**Background**

Technical schools, labs and small workshops want to print large plastic parts with the nozzle leaning, and to use the same robot for handling work. They order from our catalogue: a six-axis collaborative arm with a pellet print head, on a frame with a heated print bed. We are a robot builder with our own machining and assembly. The control box, the pendant and the head's controller exist and stand beside the cell.

**Goals**

- Carry 10 kg at the tool face, with 1300 mm of reach from shoulder to wrist.
- Move the wrist at 2 m/s at full reach.
- Turn the base and wrist joints at least 300° either way with the arm bare.
- If the power fails while the arm stands still, the tool sinks by no more than 30 mm at full reach.
- Stop on touching a person (ISO 10218-1).
- Lay down 1 kg of PETG an hour, with the head leaning up to 30°, over 450 × 350 mm at 60 °C and up to 250 mm high.
- The head comes off for handling work and brings its nozzle back within 0.2 mm.
- A user can exchange a failed joint with hand tools.

**Constraints**

- 300 cells a year.
- The cell stands on a bench of 1300 × 650 mm and weighs at most 70 kg. It prints without anchoring; for the arm's full range the bench may be drilled.
- The arm runs on 48 V and typically draws 350 W. It is sealed to IP54.
- Tool face: ISO 9409-1-50-4-M6. Foot: four M8 screws on a 170 mm circle, as on our other stands.
- Pellets are blown in from the room through a hose of 20 mm outside diameter.
- There is no budget for metal die-casting tools. One fitter builds a joint at a bench with hand tools and a small press.

# The design

**What each axis has to hold**

Stretched level, 10 kg at 1300 mm puts 128 Nm on the shoulder. The arm's own weight roughly doubles that, so I design for 250 Nm at the shoulder, 120 Nm at the elbow and 25 Nm at the wrists. These are estimates until an arm is weighed.

The links are 612 and 572.3 mm, and the wrist adds 115.7 mm: 1300 mm in all. The worst print position is the far top corner with the head pointing back at the base and leaning 30° outward. The wrist is then 1136 mm out and 242 mm above the shoulder, or 1161 mm away, which is inside the reach.

Motors in the base with belts would keep the links light, but the outer axes' drives would have to pass through every joint before them, and a user could not exchange one. I put a complete drive in every joint.

One size of joint for all six axes is tempting. But the large gear, bearing and motor weigh 3.6 kg against 0.9 kg for the small set. Three large wrists would add 8.3 kg at about 1.2 m, or 98 Nm, and take the shoulder to 348 Nm against its rated 330. Six sizes would mean six sets of patterns. I settle on three: Ø150 for base and shoulder, Ø120 for the elbow, Ø90 for the wrists.

**One joint, from output to cap**

A planetary gear with 3 arc minutes of play would let the wrist wander 1.1 mm at full reach, which shows in a printed bead. I use strain wave gears of 101:1 with a crossed roller bearing at the output. The frameless 48 V motors give 4.5, 2.0 and 0.8 Nm. Times 101, less about 30% for losses, the joints are rated like this:

| Joint | Needed | Rated | Peak |
|---|---|---|---|
| Shoulder | 250 Nm | 330 Nm | 433 Nm |
| Elbow | 120 Nm | 150 Nm | 204 Nm |
| Wrists | 25 Nm | 56 Nm | 107 Nm |

The base has the shoulder's drive. At 120°/s the large motor turns at 2020 rpm.

The motor shaft is hollow 42CrMo4. A stainless cable tube runs through it and turns with the output, so the wires twist gently along the joint's length, and a magnetic ring at the tube's far end reads the output angle.

For the brake, a spring-applied friction disc would need a coil that pulls back its whole clamping force, some 520 N in the large joint. I prefer a sprung pin that drops between the twelve 4 mm spokes of a steel star, which a 3 W solenoid can lift. The star is clamped between two bronze washers and slips under shock. In the large joint, 520 N on two faces at a friction of 0.25 and a mean radius of 16.3 mm gives 4.25 Nm, or 429 Nm at the joint. If friction falls to 0.18 it still holds 309 Nm.

The housings are T-shaped and go 1,800 a year in three sizes. Without dies, I sand cast them in A356 and bore the gear, shield, motor and rear bearing seats from the front in one clamping. The seats therefore step down in diameter toward the rear. Caps are moulded in ABS, because each of the three moulds makes at least 600 a year.

**Links and their couplings**

Cast links would need long cores. Extruded 6063 tubes, Ø110 × 3 and Ø85 × 2.5, are sawn to 406 and 409 mm. At the upper tube's bored ends the wall is 2.5 mm, and 433 Nm gives 20 MPa. Turned 6061 ends are bonded in over 28 mm: 433 Nm of bending puts at most about 1.8 MPa of shear on that ring of glue.

Every coupling is a spigot in a lip, held by radial screws under a rubber band. At the large lip, 433 Nm at 68 mm radius puts 530 N on each of twelve M4 screws.

**Melting pellets beside the tool face**

The head is 558 mm from motor cap to nozzle. In line with the tool axis, its middle would lie about 0.4 m from wrist 2, and 9.6 kg would load that joint with 37 Nm. With the screw across the tool axis, 72 mm from the tool face, it is 18 Nm. A full hopper lifts the head's centre above the tool axis, so in the worst pose it hangs about 0.3 m from wrist 1. That is 28 Nm, more than the 25 Nm planned for a load at the tool face, but half of the rated 56.

The Ø20 screw has a 4.5 mm deep feed channel, which takes ordinary pellets, and a 1.2 mm metering channel. At 60 rpm the drag flow is about 0.58 cm³/s, or 2.3 kg/h before back pressure. The drive's limit of 40 Nm on a 20 mm lead could push with 12.6 kN; the angular contact bearing stands 14 kN at rest, but its life under printing pressure has yet to be worked out. Four M5 tie rods close that force from barrel to gearbox, at 221 MPa each before preload; their strength class and tightening torque are still to be set.

The throat must stay cool or the pellets cake. A barrel neck of Ø24 over the Ø20 bore, 30 mm long, passes about 28 W from 190 to 50 °C. Fins and a fan on the feed block must remove it; the throat's temperature is to be measured at full heat.

The chute lies 23° from the screw, so with the head leaning 30° the wrong way it still falls by 37°. Chute, neck ring, lid and inlet are printed in PA12; funnel and hopper are moulded.

A 12 mm bracket stays on the tool face. The head hangs on its two Ø8 dowels, 88 mm apart, while four M6 screws are set from the arm's side.

**Standing on a bench**

The frame is 1170 × 570 × 20 mm. Uncut, that plate weighs 36 kg; with the 28.9 kg arm and 8.1 kg head it would pass 70 kg before there is a bed. I laser cut the bed's opening and a truss under the arm.

Any nozzle position over the bed lies inside the feet. At the edge of the print area the wrist can still hang 250 mm outside them: head and wrist, about 14 kg, then tip with at most 35 Nm, which the frame and bed outweigh. Stretched sideways it is different: 10 kg acts 1042 mm outside the feet and tips with 102 Nm, while frame and bed hold back with 59 Nm. So the controller keeps the arm over the bed unless six M10 bolts come up through the bench into the feet's steel cores. Then the bench can tip instead: 10 kg acts 975 mm outside its edge, with 96 Nm against 75 Nm from frame and bed. For the full range it must be fixed to the floor, and only then may the installer free that range in the controller, under a password.

The bed is a 10 mm plate on four levelling screws, carried by two bearers. A 500 W mat warms it, and 1 mm of play at its tabs lets it grow.

**Wires, assembly and service**

The 48 V, bus and brake release wires run from board to board, through each cable tube and side port, on keyed plugs. The average is 7.3 A; I size for 15 A and a 24 A peak. The head's supply goes outside in a Ø30 conduit, strapped to both tubes, and the bed heater has its own lead.

The fitter bonds in the stator, builds the shaft aside with its shield and bearings, and presses it home from the front. Gear and output follow; brake, encoders and board go in from the rear. The joint is tested, then the arm is built from the foot outward, each coupling screwed and banded in turn. The caps wait until the whole arm is wired. The head is finished on the bench and goes on after that; conduit and hose come last.

To exchange a joint, the user takes off the caps, unplugs the leads, rolls the bands aside and takes out the radial screws. A stand must first carry the arm beyond that joint, which would otherwise drop; its load and height are to be worked out. The contacts must come out of their plug housings to pass the cable tubes. The shaft seal lies behind the bonded rotor, so a worn joint is exchanged whole.

**Check against the brief**

The model below shows the cell with its head on, without the adapter plate in its box. It also lacks the stand for exchanging a joint, which holds up the release.

- Payload: met by estimate, with 250 Nm against 330 Nm at the shoulder, but the head with pellets and the pull of its hoses takes 9.6 kg. Reach: met, 1300 mm.
- Speed: met by the shoulder's rating, 2.7 m/s.
- Travel: met, 360° either way on base and wrists, each turned with the other joints set clear. With the wrist folded back and its face turned inward, the tool flange strikes the forearm. The elbow stops near 168°, where the wrist strikes the shoulder. Conduit and hose must be unplugged before a whole turn.
- Sinking: with six spokes the star would let each motor turn by up to 60°, and the tool would sink by 53 mm, a miss. Twelve spokes allow 30°, or 0.3° at the joint. Added up over shoulder, elbow and wrists that is about 12 mm at the tool face, without the pin's own delay. At a friction of 0.25 the caught star also slips, by up to 0.3 × 250 / (429 − 250) = 0.42° at the shoulder, or 9.5 mm, and 0.3 × 120 / (206 − 120) = 0.42° at the elbow, or 5 mm. That makes 27 mm. Whether the pin's delay fits into the last 3 mm is to be tested, and so is whether the washers keep their friction between 0.25 and 0.35: below that the tool sinks too far, and above it the gears take the shock. If either fails, the star needs more spokes or the washers another lining.
- Contact stop, through the motor currents: to be tested to ISO 10218-1. It can't prevent a burn on the hot nozzle: the manual has the installer put a fence round the bench, and its gate stays locked while the head is warm. Neither fence nor lock is in the model yet; who supplies them is to be agreed with the buyer.
- 1 kg/h: to be tested under back pressure.
- Print area: the build sheet covers it, at 510 × 420 mm. The mat is only 400 mm square, so even heat at the ends is to be tested. The bed is laid out for 70 °C. Height is within reach; near corners are to be tested with the conduit on.
- Lean: the chute still falls by 37°; pellet flow is to be tested.
- Nozzle return: 0.03 mm of dowel play over 88 mm tilts the nozzle, 298 mm below, by 0.10 mm, plus 0.015 mm of shift, to either side of the middle. Met if the head is hung upright each time, so that its weight takes up the play on the same side, and if the bracket stays on. A gripper screwed straight to the tool face needs the bracket off; the nozzle must then be measured anew, which misses the target. So an adapter plate comes in the box: 19 mm of aluminium, 104 × 102 mm, that goes onto the bracket's dowels and four screws as the head does, and has the tool face's pattern in front. Plate and bracket weigh 1 kg with their screws, which leaves 9 kg for a gripper and its load. The full 10 kg needs the bracket off, so there the return stays missed, and the buyer has to be asked whether 9 kg will do.
- Joint exchange: missed until the stand's load and height are worked out. The layout allows it with hand tools, to be tried by a user.
- Bench: met, about 1210 × 590 mm with cables and hose. Fixing it to the floor for the full range goes beyond the drilling allowed, and the buyer's answer is open. Mass: met, 60.4 kg by estimate.
- Unanchored printing: met over the bed only, at rest, with 35 Nm against 59 Nm; the push of an emergency stop is to be worked out.
- 350 W and IP54: to be tested. The head is open and not covered, and the bands grip lightly; if they leak, they must be made tighter.
- Tool face, foot circle and hose: met, with four M6 on 50 mm, four M8 on 170 mm and a spout of 20.2 mm bore.
- Volume, tooling and labour: no die-casting tools are needed; the fitter's time is not costed. A first joint, built with hand tools and a small press, must show whether 1,800 a year can be done.

Two weak spots remain. A 100 N pull on the hose moves the hopper by about 9 mm, by estimate: it needs a stay to the motor. And some pellets rest on the flat floor of the neck ring until the hopper is cleaned: that floor must become a cone.

design.py (build123d, millimetres) builds the pieces and their assembly, and ends with product, the parts list, where each made piece names the folder of its shop programs. Its other words: bodies: what moves as one, the first standing still; joins: how the copies of a body hold; joints: a tree, each at 0 in the pose drawn; couples: gears, screws, belts and cables; cables: drawn only; order: each copy with the way it comes from, and how far; show: about six seconds of the product at work; yearly: how many are made in a year; spec: the ratings, loads, sizes and flows of such a product; drives: what moves each axis; tools: tool points with their payload; tolerances: datums, sizes and fits that matter, by piece. Part 1 of 4:

FILE: design.py
"""Six-axis collaborative arm (10 kg, 1300 mm) with a pellet print head, on a truss frame with a print bed."""

from collections import defaultdict, namedtuple
from dataclasses import dataclass
from functools import cache
from math import comb, cos, radians, sin, tan

from build123d import *


# ---------------------------------------------------------------- axes
POSE = {"base": -12, "shoulder": 84, "elbow": -99, "wrist 1": -69, "wrist 2": -112, "wrist 3": -31}
TRAVEL = 360
ELBOW_TRAVEL = 168  # the joint has no stop and is rated for 360 each way, but beyond this the wrist strikes the shoulder
RATIO = 101
SHOULDER_HEIGHT = 181
SHOULDER_OFFSET = 176
UPPER_ARM = 612
ELBOW_OFFSET = 127.8
FOREARM = 572.3
WRIST_OFFSET = 115.7
TOOL_OFFSET = 116.5

# ---------------------------------------------------------------- fits and fasteners
LEAD = 0.5  # lead-in chamfer
EDGE_BREAK = 0.4  # of cut edges that a hand meets
PILOT_PLAY = 0.04
SPIGOT_PLAY = 0.08
GLUE_PLAY = 0.1
SLIP_PLAY = 0.1
PRESS = 0.03
TUBE_PRESS = 0.05  # the steel cable tube stays tight in its warm aluminium flange
BEARING_PRESS = 0.01
PITCH = {2: 0.4, 2.5: 0.45, 3: 0.5, 4: 0.7, 5: 0.8, 6: 1, 8: 1.25, 10: 1.5}
CLEAR = {2.5: 2.9, 3: 3.4, 4: 4.5, 5: 5.5, 6: 6.6, 8: 8.5, 10: 11}
CAP_HEAD = {2.5: 4.5, 3: 5.5, 4: 7, 5: 8.5, 6: 10, 8: 13}
KEY = {2.5: 2, 3: 2.5, 4: 3, 5: 4, 6: 5, 8: 6}
SMALL_KEY = {3: 2, 4: 2.5, 5: 3, 10: 6}
BUTTON_HEAD = {3: 5.7, 4: 7.6, 10: 17.5}
SUNK_HEAD = 2.24  # ISO 10642: head over thread
BEARINGS = {"6801": (12, 21, 5), "6803": (17, 26, 5), "6804": (20, 32, 7), "6805": (25, 37, 7), "6806": (30, 42, 7), "7201": (12, 32, 10)}
Ring = namedtuple("Ring", "circle count thread length")  # a circle of screws

# ---------------------------------------------------------------- couplings between links
# A spigot enters a lip; radial screws hold it and a rubber band covers them
Port = namedtuple("Port", "name d bore depth count thread length")
LARGE_PORT = Port("Large", 148, 136, 12, 12, 4, 10)
UPPER_PORT = Port("Upper arm", 112, 100, 12, 10, 4, 10)
ELBOW_PORT = Port("Medium", 120, 104, 12, 10, 4, 12)
FORE_PORT = Port("Forearm", 102, 90, 12, 8, 4, 10)
SMALL_PORT = Port("Small", 88, 78, 9.5, 8, 3, 8)
BAND_WALL, BAND_GRIP = 1.5, 0.25
PORT_LEDGE = 3
SPIGOT_RELIEF = 0.3  # a collar or sleeve seats on the lip's face alone: its spigot ends this far off the ledge
SCREW_SINK = 0.4
TURNING_GAP = 1.2
SLIDE_RING = 1

# ---------------------------------------------------------------- joints
# A joint's origin is where its axis meets that of its side port: z runs from the output to the cap, x out of the port.
CAP_WALL = 2.2
CAP_BEAD = 3.5
CAP_SWEEP = [(0, 0), (0.5, 0.5), (1, 1), (1.1, 0.99), (3.2, 1)]  # poles of the cap's side, as shares of its taper and of its height
CAP_POCKET = 6.2
CAP_PANEL = (16, 43, 0.5)  # a raised field on the tall side of a wrist's cap: width, z of its upper edge, thickness
GASKET = 2
GASKET_SQUEEZE = 0.6
POST_ANGLES = (60, 180, 300)
BOSS_ANGLES = (90, 210, 330)
POST_D, POST_HEIGHT = 8, 7
PLATE, BOARD, PAD = 6, 1.6, 1
PAD_SQUEEZE = 0.25  # the thermal pad is this much thicker than its gap
STAR, STAR_SPOKES = 2, 12
CLUTCH, WASHER, CONE = 8, 1, 0.25  # the brake's slip clutch: its length, a friction washer, the disc spring's cone as fitted
CIRCLIP, CIRCLIP_GROOVE = 1.2, 1.3  # DIN 471
GROMMET = (0.8, 6, 3)  # wall, shank, head
SPRING = 1  # wave spring as fitted
DISC, DISC_HUB, DISC_SCREW, READER, READER_GAP = 1, 4.5, (2, 3), 3, 1
READER_ANGLE, READER_SCREWS = 135, 10
SOLENOID_ANGLE, SOLENOID_D, SOLENOID_LENGTH, SOLENOID_THREAD = 240, 13, 16, 10
BRAKE_PIN, BRAKE_GUIDE, BRAKE_STROKE = 5, 5, 3.5  # the pin's diameter; its guide under the cooling plate
LEAD_ANGLE, LEAD_HOLE = 30, 8  # the motor's wires pass the bulkhead
WINDOW = 24  # cable window into the side port
SEAL, SEAL_PRESS = 4, 0.2  # width and oversize of the lip seals
TUBE_SEAL = 3  # width of the lip seal between motor shaft and cable tube
SHAFT_FLANGE, SHAFT_NOSE = 5, 4
SPLINE_PILOT, GEAR_DOWEL = 2.5, (3, 3)  # length of the circular spline's pilots; the dowel's diameter and its length in the output flange
END_WINDING = 5
SHIELD_PRESS = 0.04  # shield and housing are fine turned to IT6; the shaft's bearings have C3 clearance, since the fit closes their seat by 0.01
SHIELD_CORD, SHIELD_REBATE, SHIELD_BELOW = 1, (1.5, 0.75), 0.1  # the front shield's O-ring; its room: width, depth; the shield's face under the gear's seat

# Diameters along the motor shaft and of what sits on it
Shaft = namedtuple("Shaft", "name tube tube_wall bore tube_seal nose flange seal rotor tail flats groove washer front rear steady disc pin wave")
ARM_SHAFT = Shaft("Arm", tube=17, tube_wall=1.5, bore=18.5, tube_seal=23, nose=28, flange=47, seal=32, rotor=28, tail=24, flats=22, groove=22.9, washer=40,
                  front="6806", rear="6805", steady="6803", disc=42, pin=27, wave=Ring(39, 4, 3, 12))
WRIST_SHAFT = Shaft("Wrist", tube=12, tube_wall=1, bore=13, tube_seal=18, nose=23, flange=39, seal=28, rotor=23, tail=19, flats=17, groove=18, washer=31,
                    front="6805", rear="6804", steady="6801", disc=32, pin=21.5, wave=Ring(33, 4, 3, 10))


@dataclass(eq=False)
class Size:
    """One of the three sizes of joint."""

    name: str
    d: float  # housing
    front: float  # side port's axis to the front face
    reach: float  # axis to the end of the side port
    rim: float  # height of the slanted rim on the axis
    slant: float
    top: float  # of the cap
    taper: float  # of the cap's side
    blend: float
    wall: float
    port: Port
    output: Port
    gear: int
    gear_d: float
    spline_d: float
    gear_lengths: tuple  # room for the seal, circular spline, crossed roller bearing, flexspline's brim
    rollers: tuple  # their circle, and half their diagonal
    dowel: float
    gear_screws: Ring
    flange_screws: Ring
    flange_rim: float
    shield: float
    stator: tuple  # outside, bore, length
    bulkhead: float
    shaft: Shaft
    post: float  # radius of the posts and bosses
    standoff: float
    grams: tuple  # crossed roller bearing, gear set, stator, rotor
    torque: tuple  # motor, rated, peak
    speed: float
    clutch: tuple  # the disc spring's thickness and free height
    amps: int  # in each motor phase at peak torque, rms
    wire: float  # over a motor wire's insulation
    plugs: dict  # where the wires leave the power plugs on the board, and the way that each plug is drawn out
    plug_length: float  # from there to the socket's pins
    thermistor: tuple  # its socket on the board: radius, angle

    def __post_init__(self):
        """The levels along the axis, from the output to the cap."""
        seal, spline, bearing, brim = self.gear_lengths
        self.z_spigot = -self.front - TURNING_GAP - self.output.depth
        self.z_floor = -self.front - 1
        self.z_spline = seal - self.front
        self.z_bearing = self.z_spline + spline
        self.z_brim = self.z_bearing + bearing
        self.z_seat = self.z_brim + brim
        self.z_shield = self.z_seat + self.shield
        self.z_wave = self.z_spline + self.shaft.wave.length
        self.z_nose = self.z_wave - SHAFT_NOSE
        self.z_tube_seal = self.z_nose + LEAD + TUBE_SEAL
        self.z_front_bearing = self.z_shield - BEARINGS[self.shaft.front][2]
        self.z_shaft_seal = self.z_front_bearing - 3 - SEAL
        self.z_stator = self.z_shield + 1.5
        self.z_bulkhead = self.z_stator + self.stator[2] + 1.5
        self.z_back = self.z_bulkhead + self.bulkhead
        self.z_spring = self.z_bulkhead + BEARINGS[self.shaft.rear][2]
        self.z_hub = self.z_spring + SPRING + 3
        self.z_clutch = self.z_hub + 1
        self.z_star = self.z_clutch + WASHER
        self.z_circlip = self.z_star + STAR + WASHER + CONE + self.clutch[0]
        self.z_disc = self.z_clutch + CLUTCH
        self.z_plate = self.z_disc + DISC + READER_GAP + READER
        self.z_board = self.z_plate + PLATE + POST_HEIGHT
        self.z_cap = self.z_board + BOARD + self.standoff
        self.pitch_d = 2.54 * self.gear
        self.pilot_d = round(self.pitch_d) + 4
        self.shield_d = self.stator[0] + (3 if self.gear < 25 else 6)
        self.shield_ring = round(self.shield_d - 2 * SHIELD_REBATE[0])
        self.bore = self.d - 2 * self.wall
        self.flat = self.post - 1  # plate and board leave a way for the cables here
        self.pedestal = (self.flat - 9, 15, 0.66 * self.post)  # under the transistors: x of its middle, length, width
        self.rim_plane = Plane((0, 0, self.rim), x_dir=(cos(radians(self.slant)), 0, sin(radians(self.slant))), z_dir=(-sin(radians(self.slant)), 0, cos(radians(self.slant))))


LARGE = Size("Large", d=150, front=81, reach=SHOULDER_OFFSET - 81 - TURNING_GAP, rim=65, slant=12, top=94, taper=5.5, blend=6.5, wall=4.5, port=LARGE_PORT, output=LARGE_PORT,
             gear=32, gear_d=142, spline_d=110, gear_lengths=(7, 14, 23, 4), rollers=(110, 4.5), dowel=24, gear_screws=Ring(132, 12, 5, 40), flange_screws=Ring(100, 16, 5, 30), flange_rim=7,
             shield=5, stator=(115, 70, 42), bulkhead=5, shaft=ARM_SHAFT, post=62, standoff=25, grams=(1300, 900, 1050, 380), torque=(4.5, 330, 433), speed=120, clutch=(0.8, 1.9),
             amps=24, wire=2.8, plugs={"tube": (-6, 38, 270), "port": (38, -40, 0), "motor": (19, 29, 180)}, plug_length=20, thermistor=(60, 110))
MEDIUM = Size("Medium", d=120, front=61, reach=78, rim=48, slant=13, top=75, taper=5, blend=4.5, wall=4, port=UPPER_PORT, output=ELBOW_PORT,
              gear=25, gear_d=110, spline_d=85, gear_lengths=(6, 11, 19, 4), rollers=(85, 3.5), dowel=20, gear_screws=Ring(102, 12, 4, 35), flange_screws=Ring(77, 16, 4, 25), flange_rim=7,
              shield=4, stator=(85, 52, 26), bulkhead=5, shaft=ARM_SHAFT, post=48, standoff=12, grams=(680, 420, 450, 150), torque=(2.0, 150, 204), speed=180, clutch=(0.7, 1.55),
              amps=17, wire=2.2, plugs={"tube": (-13, 23, 270), "port": (28, -27, 0), "motor": (18, 23, 180)}, plug_length=18, thermistor=(47, 78))
# The wrists' gear is the maker's own pattern of size 20: the catalogue's brim of 90 would not go into their housing
SMALL = Size("Small", d=90, front=54, reach=WRIST_OFFSET - 54 - TURNING_GAP, rim=37.5, slant=16, top=63, taper=4.8, blend=5.5, wall=3.5, port=SMALL_PORT, output=SMALL_PORT,
             gear=20, gear_d=84, spline_d=70, gear_lengths=(5, 9, 16, 3), rollers=(64, 3), dowel=16, gear_screws=Ring(77, 12, 3, 25), flange_screws=Ring(61, 16, 3, 20), flange_rim=5,
             shield=3, stator=(68, 42, 20), bulkhead=4, shaft=WRIST_SHAFT, post=33, standoff=12, grams=(300, 280, 210, 70), torque=(0.8, 56, 107), speed=180, clutch=(0.5, 1.25),
             amps=9, wire=1.6, plugs={"tube": (-7, 29.5, 180), "port": (19, -18, 0), "motor": (10, 17.8, 180)}, plug_length=12, thermistor=(23, 112))

# Signal sockets on a drive board, as shares of the post radius
SOCKETS = {"brake": (-0.78, -0.42), "motor encoder": (-0.8, 0.36), "output encoder": (-0.63, 0.69)}
PLUG_PEGS = (3, 19.1, 11.4)  # of the large motor socket (Mega-Fit): diameter, distance from the wires, spacing

# ---------------------------------------------------------------- foot, tubes, elbow piece, tool flange
FOOT_D, FOOT_BORE, FOOT_RIM = 190, 146, 10
FOOT_HEIGHT = SHOULDER_HEIGHT - LARGE.front - TURNING_GAP
FOOT_SCREWS, FOOT_WASHER = Ring(170, 4, 8, 30), (8.4, 16, 1.6)
FOOT_POCKET, FOOT_SEAT, FOOT_FLARE = 18, 12, 25
FOOT_DOWEL = 8
FOOT_SLOT = (10, FOOT_DOWEL + PILOT_PLAY / 2, 9)  # one dowel locates the foot, and the other only clocks it, in a radial slot (8 FG8): length, width, depth
BASE_SOCKET = (20, 38, 83, 28)  # thread, height; its spot face: distance from the axis, diameter
UPPER_TUBE, FORE_TUBE = (110, 3), (85, 2.5)  # outside, wall
# Tube ends: port, tube, width of the rim, length of the flare, length of the neck
End = namedtuple("End", "name port tube rim flare neck")
SHOULDER_COLLAR = End("Shoulder collar", LARGE_PORT, UPPER_TUBE, 6, 20, 4)
ELBOW_SLEEVE = End("Elbow sleeve", UPPER_PORT, UPPER_TUBE, 4, 0, 0)
ELBOW_COLLAR = End("Elbow collar", FORE_PORT, FORE_TUBE, 6, 12, 4)
WRIST_SLEEVE = End("Wrist sleeve", SMALL_PORT, FORE_TUBE, 3, 0, 0)
COLLAR_BLENDS = (4, 8)  # of a collar's flare: at the rim, at the neck
TUBE_LAP, TUBE_SKIM, TUBE_PLAY = 28, 1, 0.3  # each end of a tube is bored out by the skim, for an even glue line
ELBOW_FRONT = ELBOW_OFFSET - MEDIUM.front - TURNING_GAP
ELBOW_POST = 40
TOOL_LENGTH = TOOL_OFFSET - SMALL.front - TURNING_GAP
TOOL_BOSS, TOOL_RECESS, TOOL_STEP, TOOL_DOWEL = 63, 31.5, 6, 6  # ISO 9409-1-50-4-M6
TOOL_SCREWS = Ring(50, 4, 6, 12)
TOOL_DOWEL_AT = (0, -TOOL_SCREWS.circle / 2)  # on the socket's side
TOOL_WALL = 18  # behind the tool face
TOOL_SOCKET, DUST_CAP = (8, 32, 43.5, 16), (11, 9)  # thread, distance from the tool face; its flat: distance from the axis, length; its cap: diameter, length
TOOL_BOARD, TOOL_BOARD_SCREWS, TOOL_STANDOFF, TOOL_SOCKETS = 60, 48, 6, 16

# ---------------------------------------------------------------- print head
# The head's origin lies on the screw's axis, level with the tool axis: z runs up to the motor, x away from the arm.
HEAD_OFFSET = 72
BRACKET = (12, 104, -70, 48)  # thickness, width, bottom, top
BRACKET_SINK, KEY_HOLE = (11, 7), 7  # counterbores: diameter, depth; a way for the hex key
BLOCK_HALF, BLOCK_SIDES, BLOCK_HEIGHT = 30, (-24, 39), 94
BLOCK_BACK, BLOCK_FOOT = BRACKET[0] - HEAD_OFFSET, (19, 108, 70)  # the foot: thickness, width, height
BLOCK_SCREWS = [(y, z) for y in (-45, 45) for z in (-28, -61)]  # they go in from the arm's side, past the tool flange
HEAD_DOWEL, HEAD_DOWELS = (8, 28), [(y, -10) for y in (-44, 44)]  # diameter, length; places
THROAT_D, THROAT_SLOT = 36, (24, -82)  # the feed block's bore; the pellets' way into it: width, lower end
FIN_SLOTS = (6, 16, (-22, -14, -6, 6, 14, 22))  # width, depth, x
FAN, FAN_SCREWS, FAN_Z = (50, 10), 40, -34
TIE_RODS, TIE_DEPTH, TIE_NUT = Ring(45, 4, 5, 180), 13.5, (8, 4.7)  # from the barrel's flange into the gearbox; the nut: across its flats, height
THRUST_D, THRUST_HEIGHT, THRUST_PILOT, THRUST_FLAT, THRUST_Z = 56, 60, 8, 22, -3  # the pilot's length; x of the flat under the chute; z of the bearing
GEARBOX_D, GEARBOX_PILOT, DRIVE_SHAFT = 60, 35, 12
DRIVE_KEY, KEY_SEAT, KEY_WAY = (4, 20), 3.5, 7.8  # DIN 6885 A 4 x 4 x 20; floor in the shaft and roof in the hub, from the axis
COUPLING, COUPLING_SCREWS = (24, 7, 55), (18, 43)  # diameter, bottom, top; z of the keys and set screws
MOTOR_D, MOTOR_FLANGE, MOTOR_SCREWS, MOTOR_Z, MOTOR_CAP_D = 100, 102, 42, (105, 118, 228, 250), 108
BORE, FLIGHT_PLAY, FLIGHT_LEAD, FLIGHT_WIDTH = 20, 0.2, 20, 3  # hard chrome takes 0.05 of the play
FLIGHT, FLIGHT_RUN_OUT, CENTRE_HOLE = (-14, -256), 6, 1.5
ROOT = [(11, -14), (11, -146), (17.6, -216), (17.6, -256)]  # feed zone, 4.5 deep as far as the first heater, then compression, 3 to 1, and metering
BARREL_D, BARREL_END, NOZZLE_THREAD, NOZZLE_PITCH = 30, -280, (26, 15), 1.5  # thread: diameter, depth in the barrel
NOZZLE_SEAT, NOZZLE_NOSE, NOZZLE_GAP = 18, (24, 5.5), 0.5  # depth of the seat in the barrel; the nose that seals on it: diameter, length; the shoulder stays clear
BARREL_MOUTH, BARREL_FLANGE = -77, (58, 6)  # z of the cone that gathers the pellets; diameter, thickness
BARREL_NECK, RELIEF = (24, -130), (1.2, 3)  # diameter, lower end; thread relief: depth, width
NOZZLE_LENGTH, NOZZLE_FLATS, NOZZLE_CONE, NOZZLE_BORE, ORIFICE = 28, 27, 60, (6, -20), 2  # the entry's angle; the bore: diameter, lower end
HEATER, HEATER_Z = (38, 45), (-178, -226, -274)  # outside, length
JACKET_D, JACKET_TOP, JACKET_DUCT = 58, -108, (16, 33, 4)  # the duct over the heaters' clamps and leads: width, reach, wall
SIDE_SHEET, COVER_SHEET, COVER_BEND = 3, 1.5, 4
SIDE_OUTLINE = [(-54, -52), (-6, -93), (60, -90), (60, 20), (32, 95), (9, 95), (-54, 28)]
SIDE_WINDOW = ((16, -27), 60, 30)
SIDE_SCREWS = [(-47, -21), (-47, -44)]
COVER_FRONT = 110
COVER_OUTLINE = [(COVER_FRONT - COVER_BEND, -55), (56, -55), (46, -6), (11, 10), (9, 95), (58, 148), (COVER_FRONT - COVER_BEND, 138)]
COVER_SCREWS = [(22, 78), (48, 18)]
BOX, BOX_AT, BOX_SCREWS = (48, 30, 44), (-22, 20), [(-36, 14), (-8, 14)]  # junction box on the far side
FEED_X, FEED_TUBE, FEED_Z = 78, (42, 3), (108, 304)
CLAMP_PLATE, CLAMP_BACK, CLAMP_COLLAR = 10, 30, (52, 22)  # the tube clamp's thickness; x where its ears end; its collar: diameter, height
CLAMP_LUG, CLAMP_SLIT, CLAMP_SEAT, CLAMP_BLEND = (31, 22), 3, (8, 9), 6  # reach from the tube's axis, width; the screw's counterbore: diameter, y of its floor
CHUTE_WALL, CHUTE_NARROW, CHUTE_STAY = 2.5, 40, 96  # z where it has narrowed to the slot's width; z of its screw in the cover
CHUTE_FLANGE, CHUTE_Z, CHUTE_SCREWS = (6, 48, 72), -40, (19, 30)  # thickness, width, height; its middle; the screws from there
SOCKET_DEPTH, PRINT_PLAY = 22, 0.3
TAPER = 0.5  # draft of a moulded band, on its diameter
FUNNEL_D, FUNNEL_TOP, FUNNEL_HOLE, NECK_ANGLE = 104, 326, 8, 255
NECK_D, NECK_HEIGHT, NECK_SCREWS = 94, 13, Ring(60, 3, 3, 9.5)
NECK_BORE, NECK_CHAMFER = FEED_TUBE[0] - 1, 1.5  # the pellets' way through the ring's floor
HOPPER_D, HOPPER_TOP, HOPPER_WALL = (76, 112), 440, 3
LID, FILTER, INLET, LID_RIB = 10, (44, 0, -23), (50, -6, 22), (96, 5, 10)  # thickness; diameter, x, y; length, width, height
HOSE_D, HOSE_CLIP = 20, (9, 0.7)  # the clip's band: width, thickness
SENSOR_D, SENSOR_LENGTH, SENSOR_GLAND = 16, 66, 8
SENSOR_ANGLE, SENSOR_OFF, SENSOR_UP = 30, 10, 8  # round the hopper; its axis from the wall; its lower end from the foot of the cone
SENSOR_FACE = (12, 9)  # it looks sideways, through the wall: diameter, distance from the lower end
SENSOR_CLIP, CLIP_MOUTH = (2, 16, 40), 15  # wall, length, distance from the sensor's lower end

# ---------------------------------------------------------------- frame and bed
FRAME_X, FRAME_WIDTH, FRAME_PLATE, FRAME_RAIL = (-275, 895), 570, 20, 33
RUBBER_FOOT, FOOT_CORE = (50, 30), 25
CORE_LIFT = 1  # a foot's steel core ends this far above its sole, so that the loose frame stands on rubber
CORE_LENGTH = RUBBER_FOOT[1] - CORE_LIFT
DECK = RUBBER_FOOT[1] + FRAME_PLATE
FRAME_FEET = [(x, y) for x in (-248, 252, 866) for y in (-258, 258)]
FRAME_HOLES = [(x, side * y) for x, y in ((-205, 266), (-212, 222), (0, 266), (826, 266)) for side in (-1, 1)]  # they hold the plate while its edge is rounded
FRAME_CORNER, FRAME_EDGE = 35, 5
BAY, SEAT, DIAGONAL, BRACE = 244, 200, 42, 22  # half the truss bay's length; the arm's seat; widths of the bars
BED_X, BED_LENGTH, BED_PLATE, BED_SLOT, BED_TAB = 575, 560, 10, 9, 30
BEARER, BEARER_X = (40, 10), (360, 790)
BEARER_SCREWS, BED_SCREWS = 268, 225  # y
BED_PLAY, BED_HEATER, BUILD_SHEET = 1, (400, 400, 1.5), (510, 420, 0.5)  # room for the warm bed to grow; length, width, thickness
WALL_X, WALL_Y, WALL_HEIGHT, WALL_WAVES = (555, 825), -196, 282, 3  # the printed workpiece
CONDUIT_D, STRAP, STRAP_AT = 30, 2.5, (393, 418)
GLAND_AT, GLAND_D, GLAND_BOX, GLAND_EARS = (-222, -45), 40, (70, 42, 26), (26, 74, 10)  # the conduit's elbow: its box under the frame, and its flange: length, width, height
GLAND_SCREWS = [((FRAME_X[0] - BAY) / 2, GLAND_AT[1] + side * (GLAND_BOX[1] + GLAND_EARS[1]) / 4) for side in (-1, 1)]
UPPER_STRAPS, FORE_STRAPS = (12, 12), (18, 6)  # length of the saddle, width of a strap


# ================================================================ sketches and places
def polar(radius, angle, z=0):
    return Vector(radius * cos(radians(angle)), radius * sin(radians(angle)), z)


def angles(count):
    """Evenly spaced, half a step off the x axis."""
    return [(k + 0.5) * 360 / count for k in range(count)]


def circle_of(ring, z):
    return [polar(ring.circle / 2, a, z) for a in angles(ring.count)]


def radial(count, d, z):
    """Planes that look outward from a cylinder about z."""
    return [Plane(polar(d / 2, a, z), x_dir=(0, 0, 1), z_dir=polar(1, a)).location for a in angles(count)]


def section(*corners):
    """Half section of a round piece. A corner is (diameter, z), or (diameter, z, chamfer)."""
    points, outline = [Vector(c[0] / 2, c[1]) for c in corners], []
    for k, corner in enumerate(corners):
        neighbours = (points[k - 1], points[(k + 1) % len(points)])
        outline += [points[k] + (n - points[k]).normalized() * corner[2] for n in neighbours] if len(corner) > 2 else [points[k]]
    with BuildSketch(Plane.XZ) as sketch:
        Polygon(*outline, align=None)
    return sketch.sketch


def annulus(bore, outside, z0, z1):
    return section((bore, z0), (outside, z0), (outside, z1), (bore, z1))


def drill(places, d, depth, point=None):
    """Holes down from each place. With point, the diameter of the drill whose cone ends a blind hole."""
    end = [(point, -depth), (0, -depth - 0.3 * point)] if point else [(0, -depth)]
    hole(places, section((0, 0), (d, 0), *([] if point == d else [(d, -depth)]), *end))


def tap(places, thread, depth):
    """Blind tapped holes: the thread at its major diameter, then three pitches of the tap drill and its point."""
    core, end = thread - PITCH[thread], depth + 3 * PITCH[thread]
    hole(places, section((0, 0), (thread, 0), (thread, -depth), (core, -depth), (core, -end), (0, -end - 0.3 * core)))


def countersink(places, thread, depth, sink=0.0):
    mouth = SUNK_HEAD * thread + 2 * sink
    hole(places, section((0, 0.5), (mouth + 1, 0.5), (CLEAR[thread], (CLEAR[thread] - mouth) / 2), (CLEAR[thread], -depth), (0, -depth)))


def hole(places, half_section):
    cutter = Solid.revolve(half_section.face(), 360, Axis.Z)
    add([cutter.moved(p if isinstance(p, Location) else Location(p)) for p in places], mode=Mode.SUBTRACT)


def press_seat(bearing):
    """Bore and depth for a pressed outer ring."""
    _, outside, width = BEARINGS[bearing]
    return outside - BEARING_PRESS, width


def lip_d(port):
    return port.d - 2 * BAND_WALL


def lip_screws(port, sink=0.0):
    """The radial screws of a lip whose mouth lies at z = 0 and looks up."""
    return radial(port.count, lip_d(port) - 2 * sink, -port.depth / 2)


@cache
def lip_cut(port):
    """What machining takes from a lip: the band's seat, the bore and the countersunk holes."""
    with BuildPart() as ring:
        revolve(section((port.bore, -port.depth), (lip_d(port), -port.depth), (lip_d(port), 0), (port.bore, 0, LEAD)))
        countersink(lip_screws(port), port.thread, port.length, SCREW_SINK)
    with BuildPart() as cut:
        revolve(annulus(0, port.d + 6, -port.depth, 1))
        add(ring.part, mode=Mode.SUBTRACT)
    return cut.part


def port_mouth(reach):
    return Location((reach, 0, 0), (0, 90, 0))


# ================================================================ housings and caps
def tee(s, port, front, stock=0.0):
    """The outside of a housing: a barrel and a side port, blended, under the slanted rim."""
    with BuildPart() as body:
        Cylinder(s.d / 2, 2 * s.d, rotation=(0, 0, 180))
        with BuildSketch(Plane.YZ):
            Circle(port.d / 2)
        extrude(amount=s.d)
        fillet(body.edges().filter_by(GeomType.BSPLINE), s.blend)
        split(bisect_by=s.rim_plane.offset(stock), keep=Keep.BOTTOM)
        split(bisect_by=Plane.XY.offset(-front - stock), keep=Keep.TOP)
        split(bisect_by=Plane.YZ.offset(s.reach + stock), keep=Keep.BOTTOM)
    return body.part


@cache
def housing_room(s, stock=0.0):
    """The cored room behind the bulkhead, the side port, and the cable window between them"""
    hub = BEARINGS[s.shaft.rear][1] + 9
    port_r = s.port.bore / 2 - PORT_LEDGE
    with BuildPart() as room:
        with BuildSketch(Plane.YZ):
            Circle(port_r)
        extrude(amount=s.reach + 2 * stock + 1)
        Cylinder(s.d / 2, 2 * s.d, rotation=(0, 0, 180), mode=Mode.SUBTRACT)
        revolve(section((0, s.z_hub + stock), (hub, s.z_hub + stock), (hub + 3, s.z_back), (s.bore, s.z_back, 2), (s.bore, s.top), (0, s.top)))
        with BuildSketch(Plane.YZ.offset(s.bore / 2 - 4)):
            with Locations((0, (s.z_back + port_r) / 2)):
                RectangleRounded(WINDOW, port_r - s.z_back - 6, 5)
        extrude(amount=s.wall + 6)
        with Locations([polar(s.post, a, s.z_back) for a in BOSS_ANGLES]):
            Cone(5, 4.5, s.z_plate + stock - s.z_back, align=(Align.CENTER, Align.CENTER, Align.MIN), mode=Mode.SUBTRACT)
    return room.part


def housing_bore(s):
    """The seats that are bored from the front in one clamping: gear, shield, stator and rear bearing"""
    stator, bearing = s.stator[0] + GLUE_PLAY, BEARINGS[s.shaft.rear][1] + 2 * BEARING_PRESS
    stack_end, lip = s.z_stator + s.stator[2] - END_WINDING, s.z_spring + SPRING
    return [(s.gear_d + 2 * LEAD, -s.front), (s.gear_d, LEAD - s.front), (s.gear_d, s.z_seat), (s.shield_d, s.z_seat, 0.3), (s.shield_d, s.z_shield), (stator, s.z_shield, 0.3),
            (stator, stack_end), (s.stator[0] - 2, stack_end), (s.stator[0] - 2, s.z_bulkhead), (bearing, s.z_bulkhead, LEAD), (bearing, lip), (bearing - 5, lip), (bearing - 5, s.z_hub + 3)]


def gear_thread_depth(s):
    return s.gear_screws.length - (s.z_seat - s.z_bearing) + 2


def lead_hole(s, z):
    return polar(s.stator[0] / 2 - 6, LEAD_ANGLE, z)


def make_housing(s):
    with BuildPart() as housing:
        add(tee(s, s.port, s.front))
        add(housing_room(s), mode=Mode.SUBTRACT)
        revolve(section((0, -s.front), *housing_bore(s), (0, s.z_hub + 3)), mode=Mode.SUBTRACT)
        add(lip_cut(s.port).moved(port_mouth(s.reach)), mode=Mode.SUBTRACT)
        tap([Location(p, (180, 0, 0)) for p in circle_of(s.gear_screws, s.z_seat)], s.gear_screws.thread, gear_thread_depth(s))
        tap([polar(s.post, a, s.z_plate) for a in BOSS_ANGLES], 3, 7)
        drill([lead_hole(s, s.z_hub)], LEAD_HOLE, s.z_hub - s.z_bulkhead + 1)
    return housing.part


def elbow_room(stock=0.0):
    """The inside of the elbow piece, with a shelf for the cap's posts"""
    s, shelf, throat = MEDIUM, MEDIUM.z_cap - ELBOW_POST, ELBOW_PORT.bore - 2 * PORT_LEDGE
    ledge, start = ELBOW_PORT.depth + 4 - ELBOW_FRONT, -ELBOW_FRONT - 2 * stock - 1
    with BuildPart() as room:
        revolve(section((0, start), (throat, start), (throat, ledge), (s.bore, ledge + 8), (s.bore, s.top), (0, s.top)))
        with BuildSketch(Plane.YZ):
            Circle(FORE_PORT.bore / 2 - PORT_LEDGE)
        extrude(amount=s.reach + 2 * stock + 1)
        revolve(annulus(2 * s.post - 12, s.d - 2, shelf - 9, shelf - 2), mode=Mode.SUBTRACT)
        with Locations([polar(s.post, a, shelf - 3) for a in POST_ANGLES]):
            Cylinder(4.5, 3 + stock, align=(Align.CENTER, Align.CENTER, Align.MIN), mode=Mode.SUBTRACT)
    return room.part


ELBOW_MOUTH = Location((0, 0, -ELBOW_FRONT), (180, 0, 0))


def make_elbow_piece():
    with BuildPart() as elbow:
        add(tee(MEDIUM, FORE_PORT, ELBOW_FRONT))
        add(elbow_room(), mode=Mode.SUBTRACT)
        add(lip_cut(FORE_PORT).moved(port_mouth(MEDIUM.reach)), mode=Mode.SUBTRACT)
        add(lip_cut(ELBOW_PORT).moved(ELBOW_MOUTH), mode=Mode.SUBTRACT)
        drill([polar(MEDIUM.post, a, MEDIUM.z_cap - ELBOW_POST) for a in POST_ANGLES], 3, 10)
    return elbow.part


def cap_outline(s, radius, share, lift=0.0, drop=0.0):
    """A level of the cap, round in plan: share 0 lies on the slanted rim, share 1 on the level top."""
    tilt = Vector(-tan(radians(s.slant)) * (1 - share), 0, 1).normalized()
    height = (s.rim + GASKET - GASKET_SQUEEZE + lift) * (1 - share) + (s.top - drop) * share
    with BuildSketch(Plane((0, 0, height), x_dir=(tilt.Z, 0, -tilt.X), z_dir=tilt)) as outline:
        Ellipse(radius / tilt.Z, radius)
    return outline.sketch


def cap_levels():
    """Fifteen points on the Bezier curve of the cap's side."""
    weights = [[comb(4, i) * (k / 14) ** i * (1 - k / 14) ** (4 - i) for i in range(5)] for k in range(15)]
    return [[sum(w * v for w, v in zip(row, column)) for column in zip(*CAP_SWEEP)] for row in weights]


@cache
def cap_outside(s):
    r, (width, height, proud) = s.d / 2, CAP_PANEL
    with BuildPart() as cap:
        if s is SMALL:
            loft([cap_outline(s, r - 0.3 + proud - inset * s.taper, share, lift=2) for inset, share in cap_levels()])
            Box(s.d, width, height, align=(Align.MAX, Align.CENTER, Align.MIN), mode=Mode.INTERSECT)
        loft([cap_outline(s, r - 0.3 - inset * s.taper, share, lift=2) for inset, share in cap_levels()])
        loft([cap_outline(s, r + out, 0, lift) for out, lift in ((0.8, 0), (0.77, CAP_BEAD - 0.8), (-0.1, CAP_BEAD))], ruled=True)
        with BuildSketch(Plane.XY.offset(s.z_cap + CAP_WALL)):
            with PolarLocations(s.post + 7, len(POST_ANGLES), POST_ANGLES[0]):
                SlotCenterToCenter(14, CAP_POCKET)
        extrude(amount=s.top - s.z_cap, taper=-1.5, mode=Mode.SUBTRACT)
    return cap.part


@cache
def cap_inside(s):
    """The room under a cap, round its three screw bosses, with their holes"""
    r, boss = s.d / 2 - CAP_WALL, CAP_POCKET + 3.8
    with BuildPart() as room:
        loft([cap_outline(s, r - 0.3 - inset * s.taper, share, lift=2 if share else -1, drop=CAP_WALL + 0.2) for inset, share in cap_levels()])
        with BuildSketch(Plane.XY.offset(s.z_cap)):
            with PolarLocations(s.post + 6, len(POST_ANGLES), POST_ANGLES[0]):
                SlotCenterToCenter(12, boss)
        extrude(amount=s.top - s.z_cap, taper=-1.5, mode=Mode.SUBTRACT)
        with Locations([polar(s.post, a, s.z_cap + CAP_WALL) for a in POST_ANGLES]):
            Cylinder(CLEAR[3] / 2, CAP_WALL + 1, align=(Align.CENTER, Align.CENTER, Align.MAX))
    return room.part


def make_cap(s):
    with BuildPart() as cap:
        add(cap_outside(s))
        add(cap_inside(s), mode=Mode.SUBTRACT)
    return cap.part


def make_gasket(s):
    stretch = 1 / cos(radians(s.slant))
    with BuildPart() as gasket:
        with BuildSketch():
            Ellipse(s.d / 2 * stretch, s.d / 2)
            Ellipse(s.bore / 2 * stretch, s.bore / 2, mode=Mode.SUBTRACT)
        extrude(amount=GASKET)
    return gasket.part


def make_ring(bore, outside, length):
    """A plain ring or tube that stands on z = 0."""
    with BuildPart() as ring:
        revolve(annulus(bore, outside, 0, length))
    return ring.part


def make_band(port):
    return make_ring(lip_d(port) - 2 * BAND_GRIP, port.d, port.depth)


def make_slide_ring(port):
    return make_ring(port.bore + 0.6, port.d - 0.4, SLIDE_RING)


# ================================================================ inside a joint
def spigot_screws(port, z):
    return radial(port.count, port.bore + 1, z)


def gear_dowel(s, z):
    return Vector(s.flange_screws.circle / 2, 0, z)


def make_output_flange(s):
    d, hollow, pilot = s.output.bore - SPIGOT_PLAY, s.output.bore - 2 * s.flange_rim, s.z_spline + SPLINE_PILOT
    with BuildPart() as flange:
        revolve(section((hollow, s.z_spigot, LEAD), (d, s.z_spigot, LEAD), (d, pilot, 1), (s.spline_d, pilot, LEAD), (s.spline_d, s.z_spline), (s.shaft.tube, s.z_spline, 0.3),
                        (s.shaft.tube, s.z_floor), (hollow, s.z_floor)))
        drill(circle_of(s.flange_screws, s.z_spline), CLEAR[s.flange_screws.thread], s.z_spline - s.z_floor)
        drill([gear_dowel(s, s.z_spline)], GEAR_DOWEL[0], GEAR_DOWEL[1] + 0.5, GEAR_DOWEL[0])
        drill(spigot_screws(s.output, s.z_spigot + s.output.depth / 2), s.output.thread, s.flange_rim + 1)
    return flange.part


def make_front_shield(s):
    """Pressed home in the housing, clear of the flexspline's brim. The brim squeezes an O-ring in the rebate by a quarter, which keeps the gear's grease from the motor."""
    bearing, d, face, rebate = press_seat(s.shaft.front)[0], s.shield_d + SHIELD_PRESS, s.z_seat + SHIELD_BELOW, s.z_seat + SHIELD_REBATE[1]
    with BuildPart() as shield:
        revolve(section((bearing, s.z_shaft_seal, LEAD), (bearing + 8, s.z_shaft_seal, LEAD), (bearing + 8, face), (s.shield_ring, face), (s.shield_ring, rebate), (d, rebate), (d, s.z_shield, 0.3),
                        (bearing, s.z_shield, LEAD), (bearing, s.z_front_bearing), (bearing - 4, s.z_front_bearing), (bearing - 4, s.z_shaft_seal + SEAL), (bearing, s.z_shaft_seal + SEAL)))
    return shield.part


def shaft_seats(s):
    """Ground diameters of the motor shaft: the wave generator's pilot, the seal's hardened track and both bearing seats."""
    shaft = s.shaft
    return [(shaft.nose - PILOT_PLAY / 2, s.z_nose, s.z_wave), (shaft.seal, s.z_wave + SHAFT_FLANGE, s.z_front_bearing),
            (BEARINGS[shaft.front][0] + BEARING_PRESS, s.z_front_bearing, s.z_shield), (BEARINGS[shaft.rear][0] + BEARING_PRESS, s.z_bulkhead, s.z_clutch)]


def circlip_groove(s):
    return s.z_circlip + CIRCLIP - CIRCLIP_GROOVE, s.z_circlip + CIRCLIP


def make_motor_shaft(s, stock=0.0):
    """Its nose holds the seal on the cable tube. Two flats on its tail drive the clutch's washers."""
    shaft, end = s.shaft, s.z_disc + DISC_HUB
    (nose, seal, front, rear), tail, stub = [d + stock for d, _, _ in shaft_seats(s)], shaft.tail - GLUE_PLAY, shaft.flats - PILOT_PLAY
    with BuildPart() as part:
        revolve(section((shaft.bore, s.z_tube_seal), (shaft.tube_seal, s.z_tube_seal), (shaft.tube_seal, s.z_nose, LEAD), (nose, s.z_nose, LEAD + stock / 2), (nose, s.z_wave), (shaft.flange, s.z_wave),
                        (shaft.flange, s.z_wave + SHAFT_FLANGE), (seal, s.z_wave + SHAFT_FLANGE), (seal, s.z_front_bearing, 0.3), (front, s.z_front_bearing), (front, s.z_shield, 0.3),
                        (shaft.rotor - GLUE_PLAY, s.z_shield), (shaft.rotor - GLUE_PLAY, s.z_bulkhead, 0.3), (rear, s.z_bulkhead), (rear, s.z_clutch), (tail, s.z_clutch),
                        (tail, s.z_disc, 0.3), (stub, s.z_disc), (stub, end, LEAD), (shaft.bore, end)))
        revolve(annulus(shaft.groove, shaft.tail, *circlip_groove(s)), mode=Mode.SUBTRACT)
        with Locations([(0, way * (shaft.flats + 4) / 2, s.z_clutch) for way in (-1, 1)]):
            Box(shaft.tail, 4, CLUTCH, align=(Align.CENTER, Align.CENTER, Align.MIN), mode=Mode.SUBTRACT)
        drill(circle_of(shaft.wave, s.z_wave + SHAFT_FLANGE), shaft.wave.thread, SHAFT_FLANGE)
    return part.part


def tube_steps(s):
    """Ground diameters of the cable tube: pressed into the flange, then a sliding fit in its bearing."""
    return [(s.shaft.tube + TUBE_PRESS, s.z_floor, s.z_spline), (s.shaft.tube - BEARING_PRESS, s.z_spline, s.z_board - 1)]


def make_cable_tube(s):
    """Hardened, for the lip seal that runs on it. Its chamfered ends lead into the flange, and through the seal and the bearing."""
    (press, start, step), (slide, _, end), bore = *tube_steps(s), s.shaft.tube - 2 * s.shaft.tube_wall
    with BuildPart() as tube:
        revolve(section((bore, start), (press, start, LEAD), (press, step), (slide, step), (slide, end, LEAD), (bore, end)))
    return tube.part


def make_brake_star(shaft):
    with BuildPart() as star:
        with BuildSketch() as outline:
            Circle(shaft.pin - 6)
            with PolarLocations(shaft.pin - 4, STAR_SPOKES, SOLENOID_ANGLE + 180 / STAR_SPOKES):
                Rectangle(14, 4)
            fillet(outline.vertices(), 1.5)
            Circle(shaft.tail / 2, mode=Mode.SUBTRACT)
        extrude(amount=STAR)
        revolve(section((0, 0), (shaft.tail + LEAD, 0), (shaft.tail - LEAD, LEAD), (0, LEAD)), mode=Mode.SUBTRACT)
    return star.part


def make_friction_washer(shaft):
    """One lies on each face of the brake star, keyed to the motor shaft's flats."""
    with BuildSketch() as keyed:
        Circle(shaft.tail / 2 + 0.05)
        Rectangle(shaft.washer, shaft.flats + 0.2, mode=Mode.INTERSECT)
    with BuildPart() as washer:
        with BuildSketch():
            Circle(shaft.washer / 2)
            add(keyed.sketch, mode=Mode.SUBTRACT)
        extrude(amount=WASHER)
    return washer.part


def reader_screws(shaft, z):
    return [polar(shaft.pin, READER_ANGLE, z) + polar(side * READER_SCREWS / 2, READER_ANGLE + 90) for side in (-1, 1)]


def deck_outline(s):
    """The outline that cooling plate and board share."""
    with BuildSketch() as outline:
        Circle(s.post + 4.5)
        with Locations((s.flat, 0)):
            Rectangle(s.post, 2 * s.post, align=(Align.MIN, Align.CENTER), mode=Mode.SUBTRACT)
    return outline.sketch


def make_cooling_plate(s):
    bearing, width = press_seat(s.shaft.steady)
    with BuildPart() as plate:
        extrude(deck_outline(s), PLATE)
        with BuildSketch(Plane.XY.offset(PLATE)):
            with Locations([polar(s.post, a) for a in POST_ANGLES]):
                Circle(POST_D / 2)
        extrude(amount=POST_HEIGHT)
        with BuildSketch(Plane.XY.offset(PLATE)):
            with Locations((s.pedestal[0], 0)):
                RectangleRounded(*s.pedestal[1:], 2)
        extrude(amount=POST_HEIGHT - PAD)
        drill([(0, 0, PLATE)], bearing, width)
        drill([(0, 0, PLATE)], bearing - 3, PLATE)
        tap([polar(s.post, a, PLATE + POST_HEIGHT) for a in POST_ANGLES], 3, 7)
        drill([polar(s.post, a, PLATE) for a in BOSS_ANGLES], CLEAR[3], PLATE)
        drill(reader_screws(s.shaft, PLATE), CLEAR[2.5], PLATE)
        drill([polar(s.shaft.pin, SOLENOID_ANGLE, PLATE)], SOLENOID_THREAD, PLATE)
    return plate.part


def make_drive_board(s):
    with BuildPart() as board:
        extrude(deck_outline(s), BOARD)
        drill([(0, 0, BOARD)], s.shaft.tube, BOARD)
        drill([polar(s.shaft.pin, SOLENOID_ANGLE, BOARD)], SOLENOID_D + 1, BOARD)
        drill([polar(s.post, a, BOARD) for a in POST_ANGLES], 3.2, BOARD)
        if s is LARGE:
            drill([Vector(*s.plugs["motor"][:2], BOARD) + (PLUG_PEGS[1], side * PLUG_PEGS[2] / 2) for side in (-1, 1)], PLUG_PEGS[0], BOARD)
    return board.part


# ---------------------------------------------------------------- bought parts of a joint
def roller_track(s, gap=0.0):
    """Where the bearing's rings meet. The rollers, drawn with the inner ring, run behind its tapped holes."""
    d, half = s.rollers
    z = s.z_brim - half - 1.5
    shoulder = [(x, z - half - 1 + gap) for x in (s.spline_d, d)] if d < s.spline_d else []
    return [(x + gap, level) for x, level in (*shoulder, (d, z - half), (d + 2 * half, z), (d, z + half))]


def flange_thread_depth(s):
    return s.flange_screws.length - (s.z_bearing - s.z_floor) + 1.5


def make_output_bearing_outer(s):
    d, gap, face = s.gear_d - PILOT_PLAY, 0.1, s.z_bearing + 0.5
    with BuildPart() as ring:
        revolve(section((s.spline_d + gap, face), *roller_track(s, gap), (s.rollers[0] + gap, s.z_brim), (d, s.z_brim), (d, face)))
        drill(circle_of(s.gear_screws, s.z_brim), CLEAR[s.gear_screws.thread], s.z_brim - s.z_bearing)
    return ring.part


def make_output_bearing_inner(s):
    bore, back, recess = s.pitch_d + 3, s.z_brim - 0.5, s.z_bearing + SPLINE_PILOT + 0.5
    with BuildPart() as ring:
        revolve(section((s.spline_d, s.z_bearing), *roller_track(s), (s.rollers[0], back), (bore, back), (bore, recess), (s.pilot_d, recess), (s.pilot_d, s.z_bearing, 0.3)))
        drill([Location(p, (180, 0, 0)) for p in circle_of(s.flange_screws, s.z_bearing)], s.flange_screws.thread, flange_thread_depth(s))
        drill([gear_dowel(s, s.z_spline - GEAR_DOWEL[1] + s.dowel)], GEAR_DOWEL[0], s.dowel)
    return ring.part


def make_flexspline(s):
    """A thin hat whose brim is bolted to the housing. The teeth at its mouth are left undrawn"""
    d, mouth, brim = s.pitch_d, s.z_spline + 1, s.gear_screws.circle - 3 * s.gear_screws.thread
    with BuildPart() as hat:
        revolve(section((d - 1.6, mouth), (d, mouth), (d, s.z_seat - 1.5), (brim, s.z_seat - 1.5), (brim, s.z_brim), (s.gear_d - PILOT_PLAY, s.z_brim), (s.gear_d - PILOT_PLAY, s.z_seat, LEAD),
                        (brim - 2, s.z_seat), (brim - 2, s.z_seat - 0.7), (d - 1.6, s.z_seat - 0.7)))
        drill(circle_of(s.gear_screws, s.z_seat), CLEAR[s.gear_screws.thread], s.z_seat - s.z_brim)
    return hat.part


def make_circular_spline(s):
    """Its spigot centres it in the bearing's inner ring, and one dowel clocks it to that ring and to the output flange."""
    bore, d, pilot, end = s.pitch_d + 0.2, s.spline_d - PILOT_PLAY, s.pilot_d - PILOT_PLAY / 2, s.z_bearing + SPLINE_PILOT
    with BuildPart() as ring:
        revolve(section((bore, s.z_spline), (d, s.z_spline, LEAD), (d, s.z_bearing), (pilot, s.z_bearing), (pilot, end, 0.3), (bore, end)))
        drill(circle_of(s.flange_screws, s.z_bearing), CLEAR[s.flange_screws.thread], s.z_bearing - s.z_spline)
        drill([gear_dowel(s, s.z_bearing)], GEAR_DOWEL[0] + 0.02, s.z_bearing - s.z_spline)
    return ring.part


def make_wave_generator(s):
    """The oval plug and its thin ball bearing, drawn round"""
    d, face, web = s.pitch_d - 1.8, s.z_spline + 1, s.z_spline + SHAFT_FLANGE
    with BuildPart() as plug:
        revolve(section((s.shaft.nose, web), (s.shaft.flange, web), (s.shaft.flange, face), (d, face, LEAD), (d, s.z_wave, LEAD), (s.shaft.nose, s.z_wave, LEAD)))
        revolve(annulus(d - 7, d - 2, face, face + 2), mode=Mode.SUBTRACT)
        drill(circle_of(s.shaft.wave, s.z_wave), CLEAR[s.shaft.wave.thread], s.z_wave - web)
    return plug.part


def make_stator(s):
    """A laminated stack with twelve wound teeth."""
    d, bore, length = s.stator
    with BuildPart() as stator:
        revolve(section((bore, END_WINDING), (d, END_WINDING), (d, length - END_WINDING, 0.3), (bore, length - END_WINDING)))
        with BuildSketch():
            with PolarLocations(0, 12):
                Polygon(polar(bore / 2 + 2, -13), polar(d / 2 - 2.5, -13), polar(d / 2 - 2.5, 13), polar(bore / 2 + 2, 13), align=None)
        extrude(amount=length)
    return stator.part


def make_rotor(s):
    """A steel yoke with ten magnets; its hub bears on the front bearing's inner ring."""
    bore, d, length = s.shaft.rotor, s.stator[1] - 1.2, s.stator[2]
    start, end = END_WINDING - 1, length - END_WINDING + 1
    with BuildPart() as rotor:
        revolve(section((bore, s.z_shield - s.z_stator, LEAD), (bore + 5, s.z_shield - s.z_stator), (bore + 5, start), (d, start), (d, end), (bore, end)))
        with PolarLocations(d / 2, 10):
            Box(5, 1.5, 2 * length, mode=Mode.SUBTRACT)
    return rotor.part


def race(name):
    """Where the two rings of a ball bearing meet."""
    bore, outside, _ = BEARINGS[name]
    return round(bore + 0.32 * (outside - bore), 1)


def make_inner_ring(name):
    bore, _, width = BEARINGS[name]
    with BuildPart() as ring:
        revolve(section((bore, 0, 0.3), (race(name), 0), (race(name), width), (bore, width, 0.3)))
    return ring.part


def make_outer_ring(name):
    """With the balls and both seals."""
    _, outside, width = BEARINGS[name]
    bore, seal = race(name) + 0.1, outside - 3
    with BuildPart() as ring:
        revolve(section((bore, 0.3), (seal, 0.3), (seal, 0), (outside, 0, 0.3), (outside, width, 0.3), (seal, width), (seal, width - 0.3), (bore, width - 0.3)))
    return ring.part

def make_lip_seal(shaft, outside, width=SEAL):
    heel, outside = (shaft + outside) / 2, outside + SEAL_PRESS
    with BuildPart() as seal:
        revolve(section((shaft + 1, 0), (outside, 0, 0.3), (outside, width, 0.3), (heel + 1, width), (heel, width / 2), (shaft + 1.6, width - 0.5), (shaft - 0.3, width - 1)))
    return seal.part


def make_o_ring(bore, cord):
    with BuildPart() as ring:
        Torus((bore + cord) / 2, cord / 2)
    return ring.part


def make_wave_spring(shaft):
    """Drawn as the room that it fills, a little into the ring that it presses"""
    outside = BEARINGS[shaft.rear][1]
    with BuildPart() as spring:
        revolve(annulus(outside - 5, outside - 0.8, -0.2, SPRING))
    return spring.part


def make_disc_spring(s):
    """Its rim is drawn a little into the washer that it presses, which lies at z = 0."""
    bore, d, thickness = s.shaft.tail + 0.2, s.shaft.washer, s.clutch[0]
    with BuildPart() as spring:
        revolve(section((bore, CONE), (d, -0.2), (d, thickness - 0.2), (bore, CONE + thickness)))
    return spring.part


def make_circlip(shaft):
    with BuildPart() as clip:
        with BuildSketch():
            with Locations((-0.7, 0)):
                Circle(shaft.groove / 2 + 2.3)
            with Locations([polar(shaft.groove / 2 + 2.2, side * 14) for side in (-1, 1)]):
                Circle(2.1)
                Circle(1, mode=Mode.SUBTRACT)
            Circle(shaft.groove / 2, mode=Mode.SUBTRACT)
            Rectangle(shaft.tail, 2.6, align=(Align.MIN, Align.CENTER), mode=Mode.SUBTRACT)
        extrude(amount=CIRCLIP)
    return clip.part


def make_grommet(shaft):
    """Keeps the twisting wires off the cable tube's end and the board's edge."""
    (wall, shank, head), bore = GROMMET, shaft.tube - 2 * shaft.tube_wall
    with BuildPart() as grommet:
        revolve(section((bore - 2 * wall, -shank), (bore - GLUE_PLAY, -shank, 0.3), (bore - GLUE_PLAY, 0), (shaft.tube - 1, 0), (shaft.tube - 1, head), (bore - 2 * wall, head, wall)))
    return grommet.part


def disc_screw(shaft):
    return Location(((shaft.flats - PILOT_PLAY) / 2 + DISC_SCREW[1], 0, (DISC + DISC_HUB) / 2), (0, 90, 0))


def make_code_disc(shaft):
    """A key reaches its set screw through the side port and the cable window."""
    bore, hub = shaft.flats, shaft.flats + 2 * DISC_SCREW[1]
    with BuildPart() as disc:
        revolve(section((bore, 0), (shaft.disc, 0), (shaft.disc, DISC), (hub, DISC), (hub, DISC_HUB), (bore, DISC_HUB)))
        drill([disc_screw(shaft) * Pos(0, 0, 1)], DISC_SCREW[0], DISC_SCREW[1] + 2)
    return disc.part


def make_magnet_ring(shaft):
    """Its steel hub is a light press fit on the cable tube: it draws off with the cooling plate when the brake is serviced."""
    bore, hub, under, top = shaft.tube - PRESS, race(shaft.steady), READER + 0.5, POST_HEIGHT - 1
    with BuildPart() as ring:
        revolve(section((bore, 0, 0.3), (hub, 0), (hub, under), (shaft.tube + 16, under), (shaft.tube + 16, top), (bore, top)))
    return ring.part


def make_read_head(shaft, hole_d, standing_off):
    inner, outer = shaft.tube / 2 + standing_off, shaft.pin + 3.5
    with BuildPart() as head:
        with BuildSketch():
            with PolarLocations((inner + outer) / 2, 1, READER_ANGLE):
                Rectangle(outer - inner, READER_SCREWS + 6)
        extrude(amount=READER)
        drill(reader_screws(shaft, READER), hole_d, READER)
    return head.part


def make_solenoid():
    """Its nose guides the pin close to the star."""
    bore, guide, nose = BRAKE_PIN + 0.1, SOLENOID_THREAD - 2, -PLATE - BRAKE_GUIDE
    with BuildPart() as solenoid:
        revolve(section((bore, nose), (guide, nose), (guide, -PLATE), (SOLENOID_THREAD, -PLATE), (SOLENOID_THREAD, 0), (SOLENOID_D, 0), (SOLENOID_D, SOLENOID_LENGTH, LEAD), (bore, SOLENOID_LENGTH)))
    return solenoid.part


def make_brake_pin():
    """The solenoid's plunger, drawn pulled in, 1 above the star. Without power its spring drives it out between the spokes."""
    tip, head, nose = WASHER + STAR + 1 - CLUTCH - DISC - READER_GAP - READER - PLATE, SOLENOID_LENGTH + BRAKE_STROKE, -PLATE - BRAKE_GUIDE
    with BuildPart() as pin:
        revolve(section((0, tip), (BRAKE_PIN, tip, LEAD), (BRAKE_PIN, head), (BRAKE_PIN + 2, head), (BRAKE_PIN + 2, head + 1), (0, head + 1)))
        revolve(annulus(0, BRAKE_PIN + 2, nose - 1, nose))
    return pin.part


def make_thermal_pad(s):
    """Drawn at its free thickness, a little into the board that it presses."""
    with BuildPart() as pad:
        with BuildSketch():
            RectangleRounded(*s.pedestal[1:], 2)
        extrude(amount=PAD + PAD_SQUEEZE)
    return pad.part


# ================================================================ foot, tubes and tool flange
FOOT_DOWELS = [polar(FOOT_SCREWS.circle / 2, a) for a in (90, 270)]
FOOT_MOUTH = Pos(0, 0, FOOT_HEIGHT)
BASE_SOCKET_AT = Location((-BASE_SOCKET[2], 0, BASE_SOCKET[1]), (0, -90, 0))
TOOL_SOCKET_AT = Location((0, -TOOL_SOCKET[2], -TOOL_SOCKET[1]), (90, 0, 0))
TOOL_MOUTH = Location((0, 0, -TOOL_LENGTH), (180, 0, 0))
TOOL_POSTS = [Location(polar(TOOL_BOARD_SCREWS / 2, a, -TOOL_WALL), (180, 0, 0)) for a in (15, 105, 195, 285)]


def foot_pockets():
    """Scallops for the four bolts, flaring outward."""
    with BuildSketch(Plane.XY.offset(FOOT_SEAT)) as pockets:
        with PolarLocations(FOOT_SCREWS.circle / 2, FOOT_SCREWS.count, 45):
            Polygon((0, 0), polar(25, -FOOT_FLARE), polar(25, FOOT_FLARE), align=None)
        offset(amount=FOOT_POCKET / 2)
    return pockets.sketch


def make_foot():
    neck, throat = FOOT_HEIGHT - LARGE_PORT.depth, LARGE_PORT.bore - 2 * PORT_LEDGE
    with BuildPart() as foot:
        revolve(section((FOOT_BORE, 0, LEAD), (FOOT_D, 0, LEAD), (FOOT_D, FOOT_RIM), (LARGE.d, neck), (lip_d(LARGE_PORT), neck), (lip_d(LARGE_PORT), FOOT_HEIGHT), (throat, FOOT_HEIGHT),
                        (throat, neck - 5), (FOOT_BORE, neck - 20)))
        add(lip_cut(LARGE_PORT).moved(FOOT_MOUTH), mode=Mode.SUBTRACT)
        extrude(foot_pockets(), FOOT_HEIGHT, mode=Mode.SUBTRACT)
        drill(circle_of(FOOT_SCREWS, FOOT_SEAT), CLEAR[FOOT_SCREWS.thread], FOOT_SEAT)
        drill([Location(FOOT_DOWELS[0], (180, 0, 0))], FOOT_DOWEL, 11, FOOT_DOWEL)
        with BuildSketch():
            with Locations(FOOT_DOWELS[1]):
                SlotOverall(*FOOT_SLOT[:2], rotation=90)
        extrude(amount=FOOT_SLOT[2], mode=Mode.SUBTRACT)
        chamfer(foot.faces().sort_by(Axis.Z)[0].inner_wires().sort_by_distance(FOOT_DOWELS[1])[0].edges(), LEAD)
        drill([BASE_SOCKET_AT * Pos(0, 0, 15)], BASE_SOCKET[3], 15)
        drill([BASE_SOCKET_AT], BASE_SOCKET[0], 15)
    return foot.part


def end_length(end):
    return end.rim + end.flare + end.neck


def end_bore(end):
    return min(end.tube[0] - 2 * end.tube[1] - 8, end.port.bore - 4 * end.port.thread + 2)


def make_tube_end(end):
    """A collar or sleeve. The lip's mouth lies at z = 0; the tube is bonded on above."""
    port, (tube, wall), seat = end.port, end.tube, end_length(end)
    spigot, lap, bore, hollow = port.bore - SPIGOT_PLAY, tube - 2 * wall + TUBE_SKIM - TUBE_PLAY, end_bore(end), port.bore - 4 * port.thread + 2
    outside = [(port.d, end.rim), (tube, end.rim + end.flare), (tube, seat)] if end.flare else [(port.d, seat, 0.8)]
    inside = [(bore, end.flare), (hollow, 2)] if hollow > bore else []
    tip = SPIGOT_RELIEF - port.depth
    with BuildPart() as part:
        revolve(section((hollow, tip, LEAD), (spigot, tip, LEAD), (spigot, 0), (port.d, 0), *outside, (lap, seat), (lap, seat + TUBE_LAP, 1), (bore, seat + TUBE_LAP, LEAD), *inside))
        if end.flare:
            for (d, z), radius in zip(outside, COLLAR_BLENDS):
                fillet(part.edges().filter_by(GeomType.CIRCLE).sort_by_distance((0, d / 2, z))[0], radius)
        drill(spigot_screws(port, -port.depth / 2), port.thread, 2 * port.thread + 0.5)
    return part.part


UPPER_START = LARGE.reach + end_length(SHOULDER_COLLAR)
UPPER_LENGTH = UPPER_ARM - UPPER_START - MEDIUM.reach - end_length(ELBOW_SLEEVE)
FORE_START = MEDIUM.reach + end_length(ELBOW_COLLAR)
FORE_LENGTH = FOREARM - FORE_START - SMALL.reach - end_length(WRIST_SLEEVE)


def make_arm_tube(tube, length):
    d, bore, depth = tube[0], tube[0] - 2 * tube[1], TUBE_LAP + 1
    seat = bore + TUBE_SKIM
    with BuildPart() as pipe:
        revolve(section((seat, 0, LEAD), (d, 0), (d, length), (seat, length, LEAD), (seat, length - depth), (bore, length - depth - 1), (bore, depth + 1), (seat, depth)))
    return pipe.part
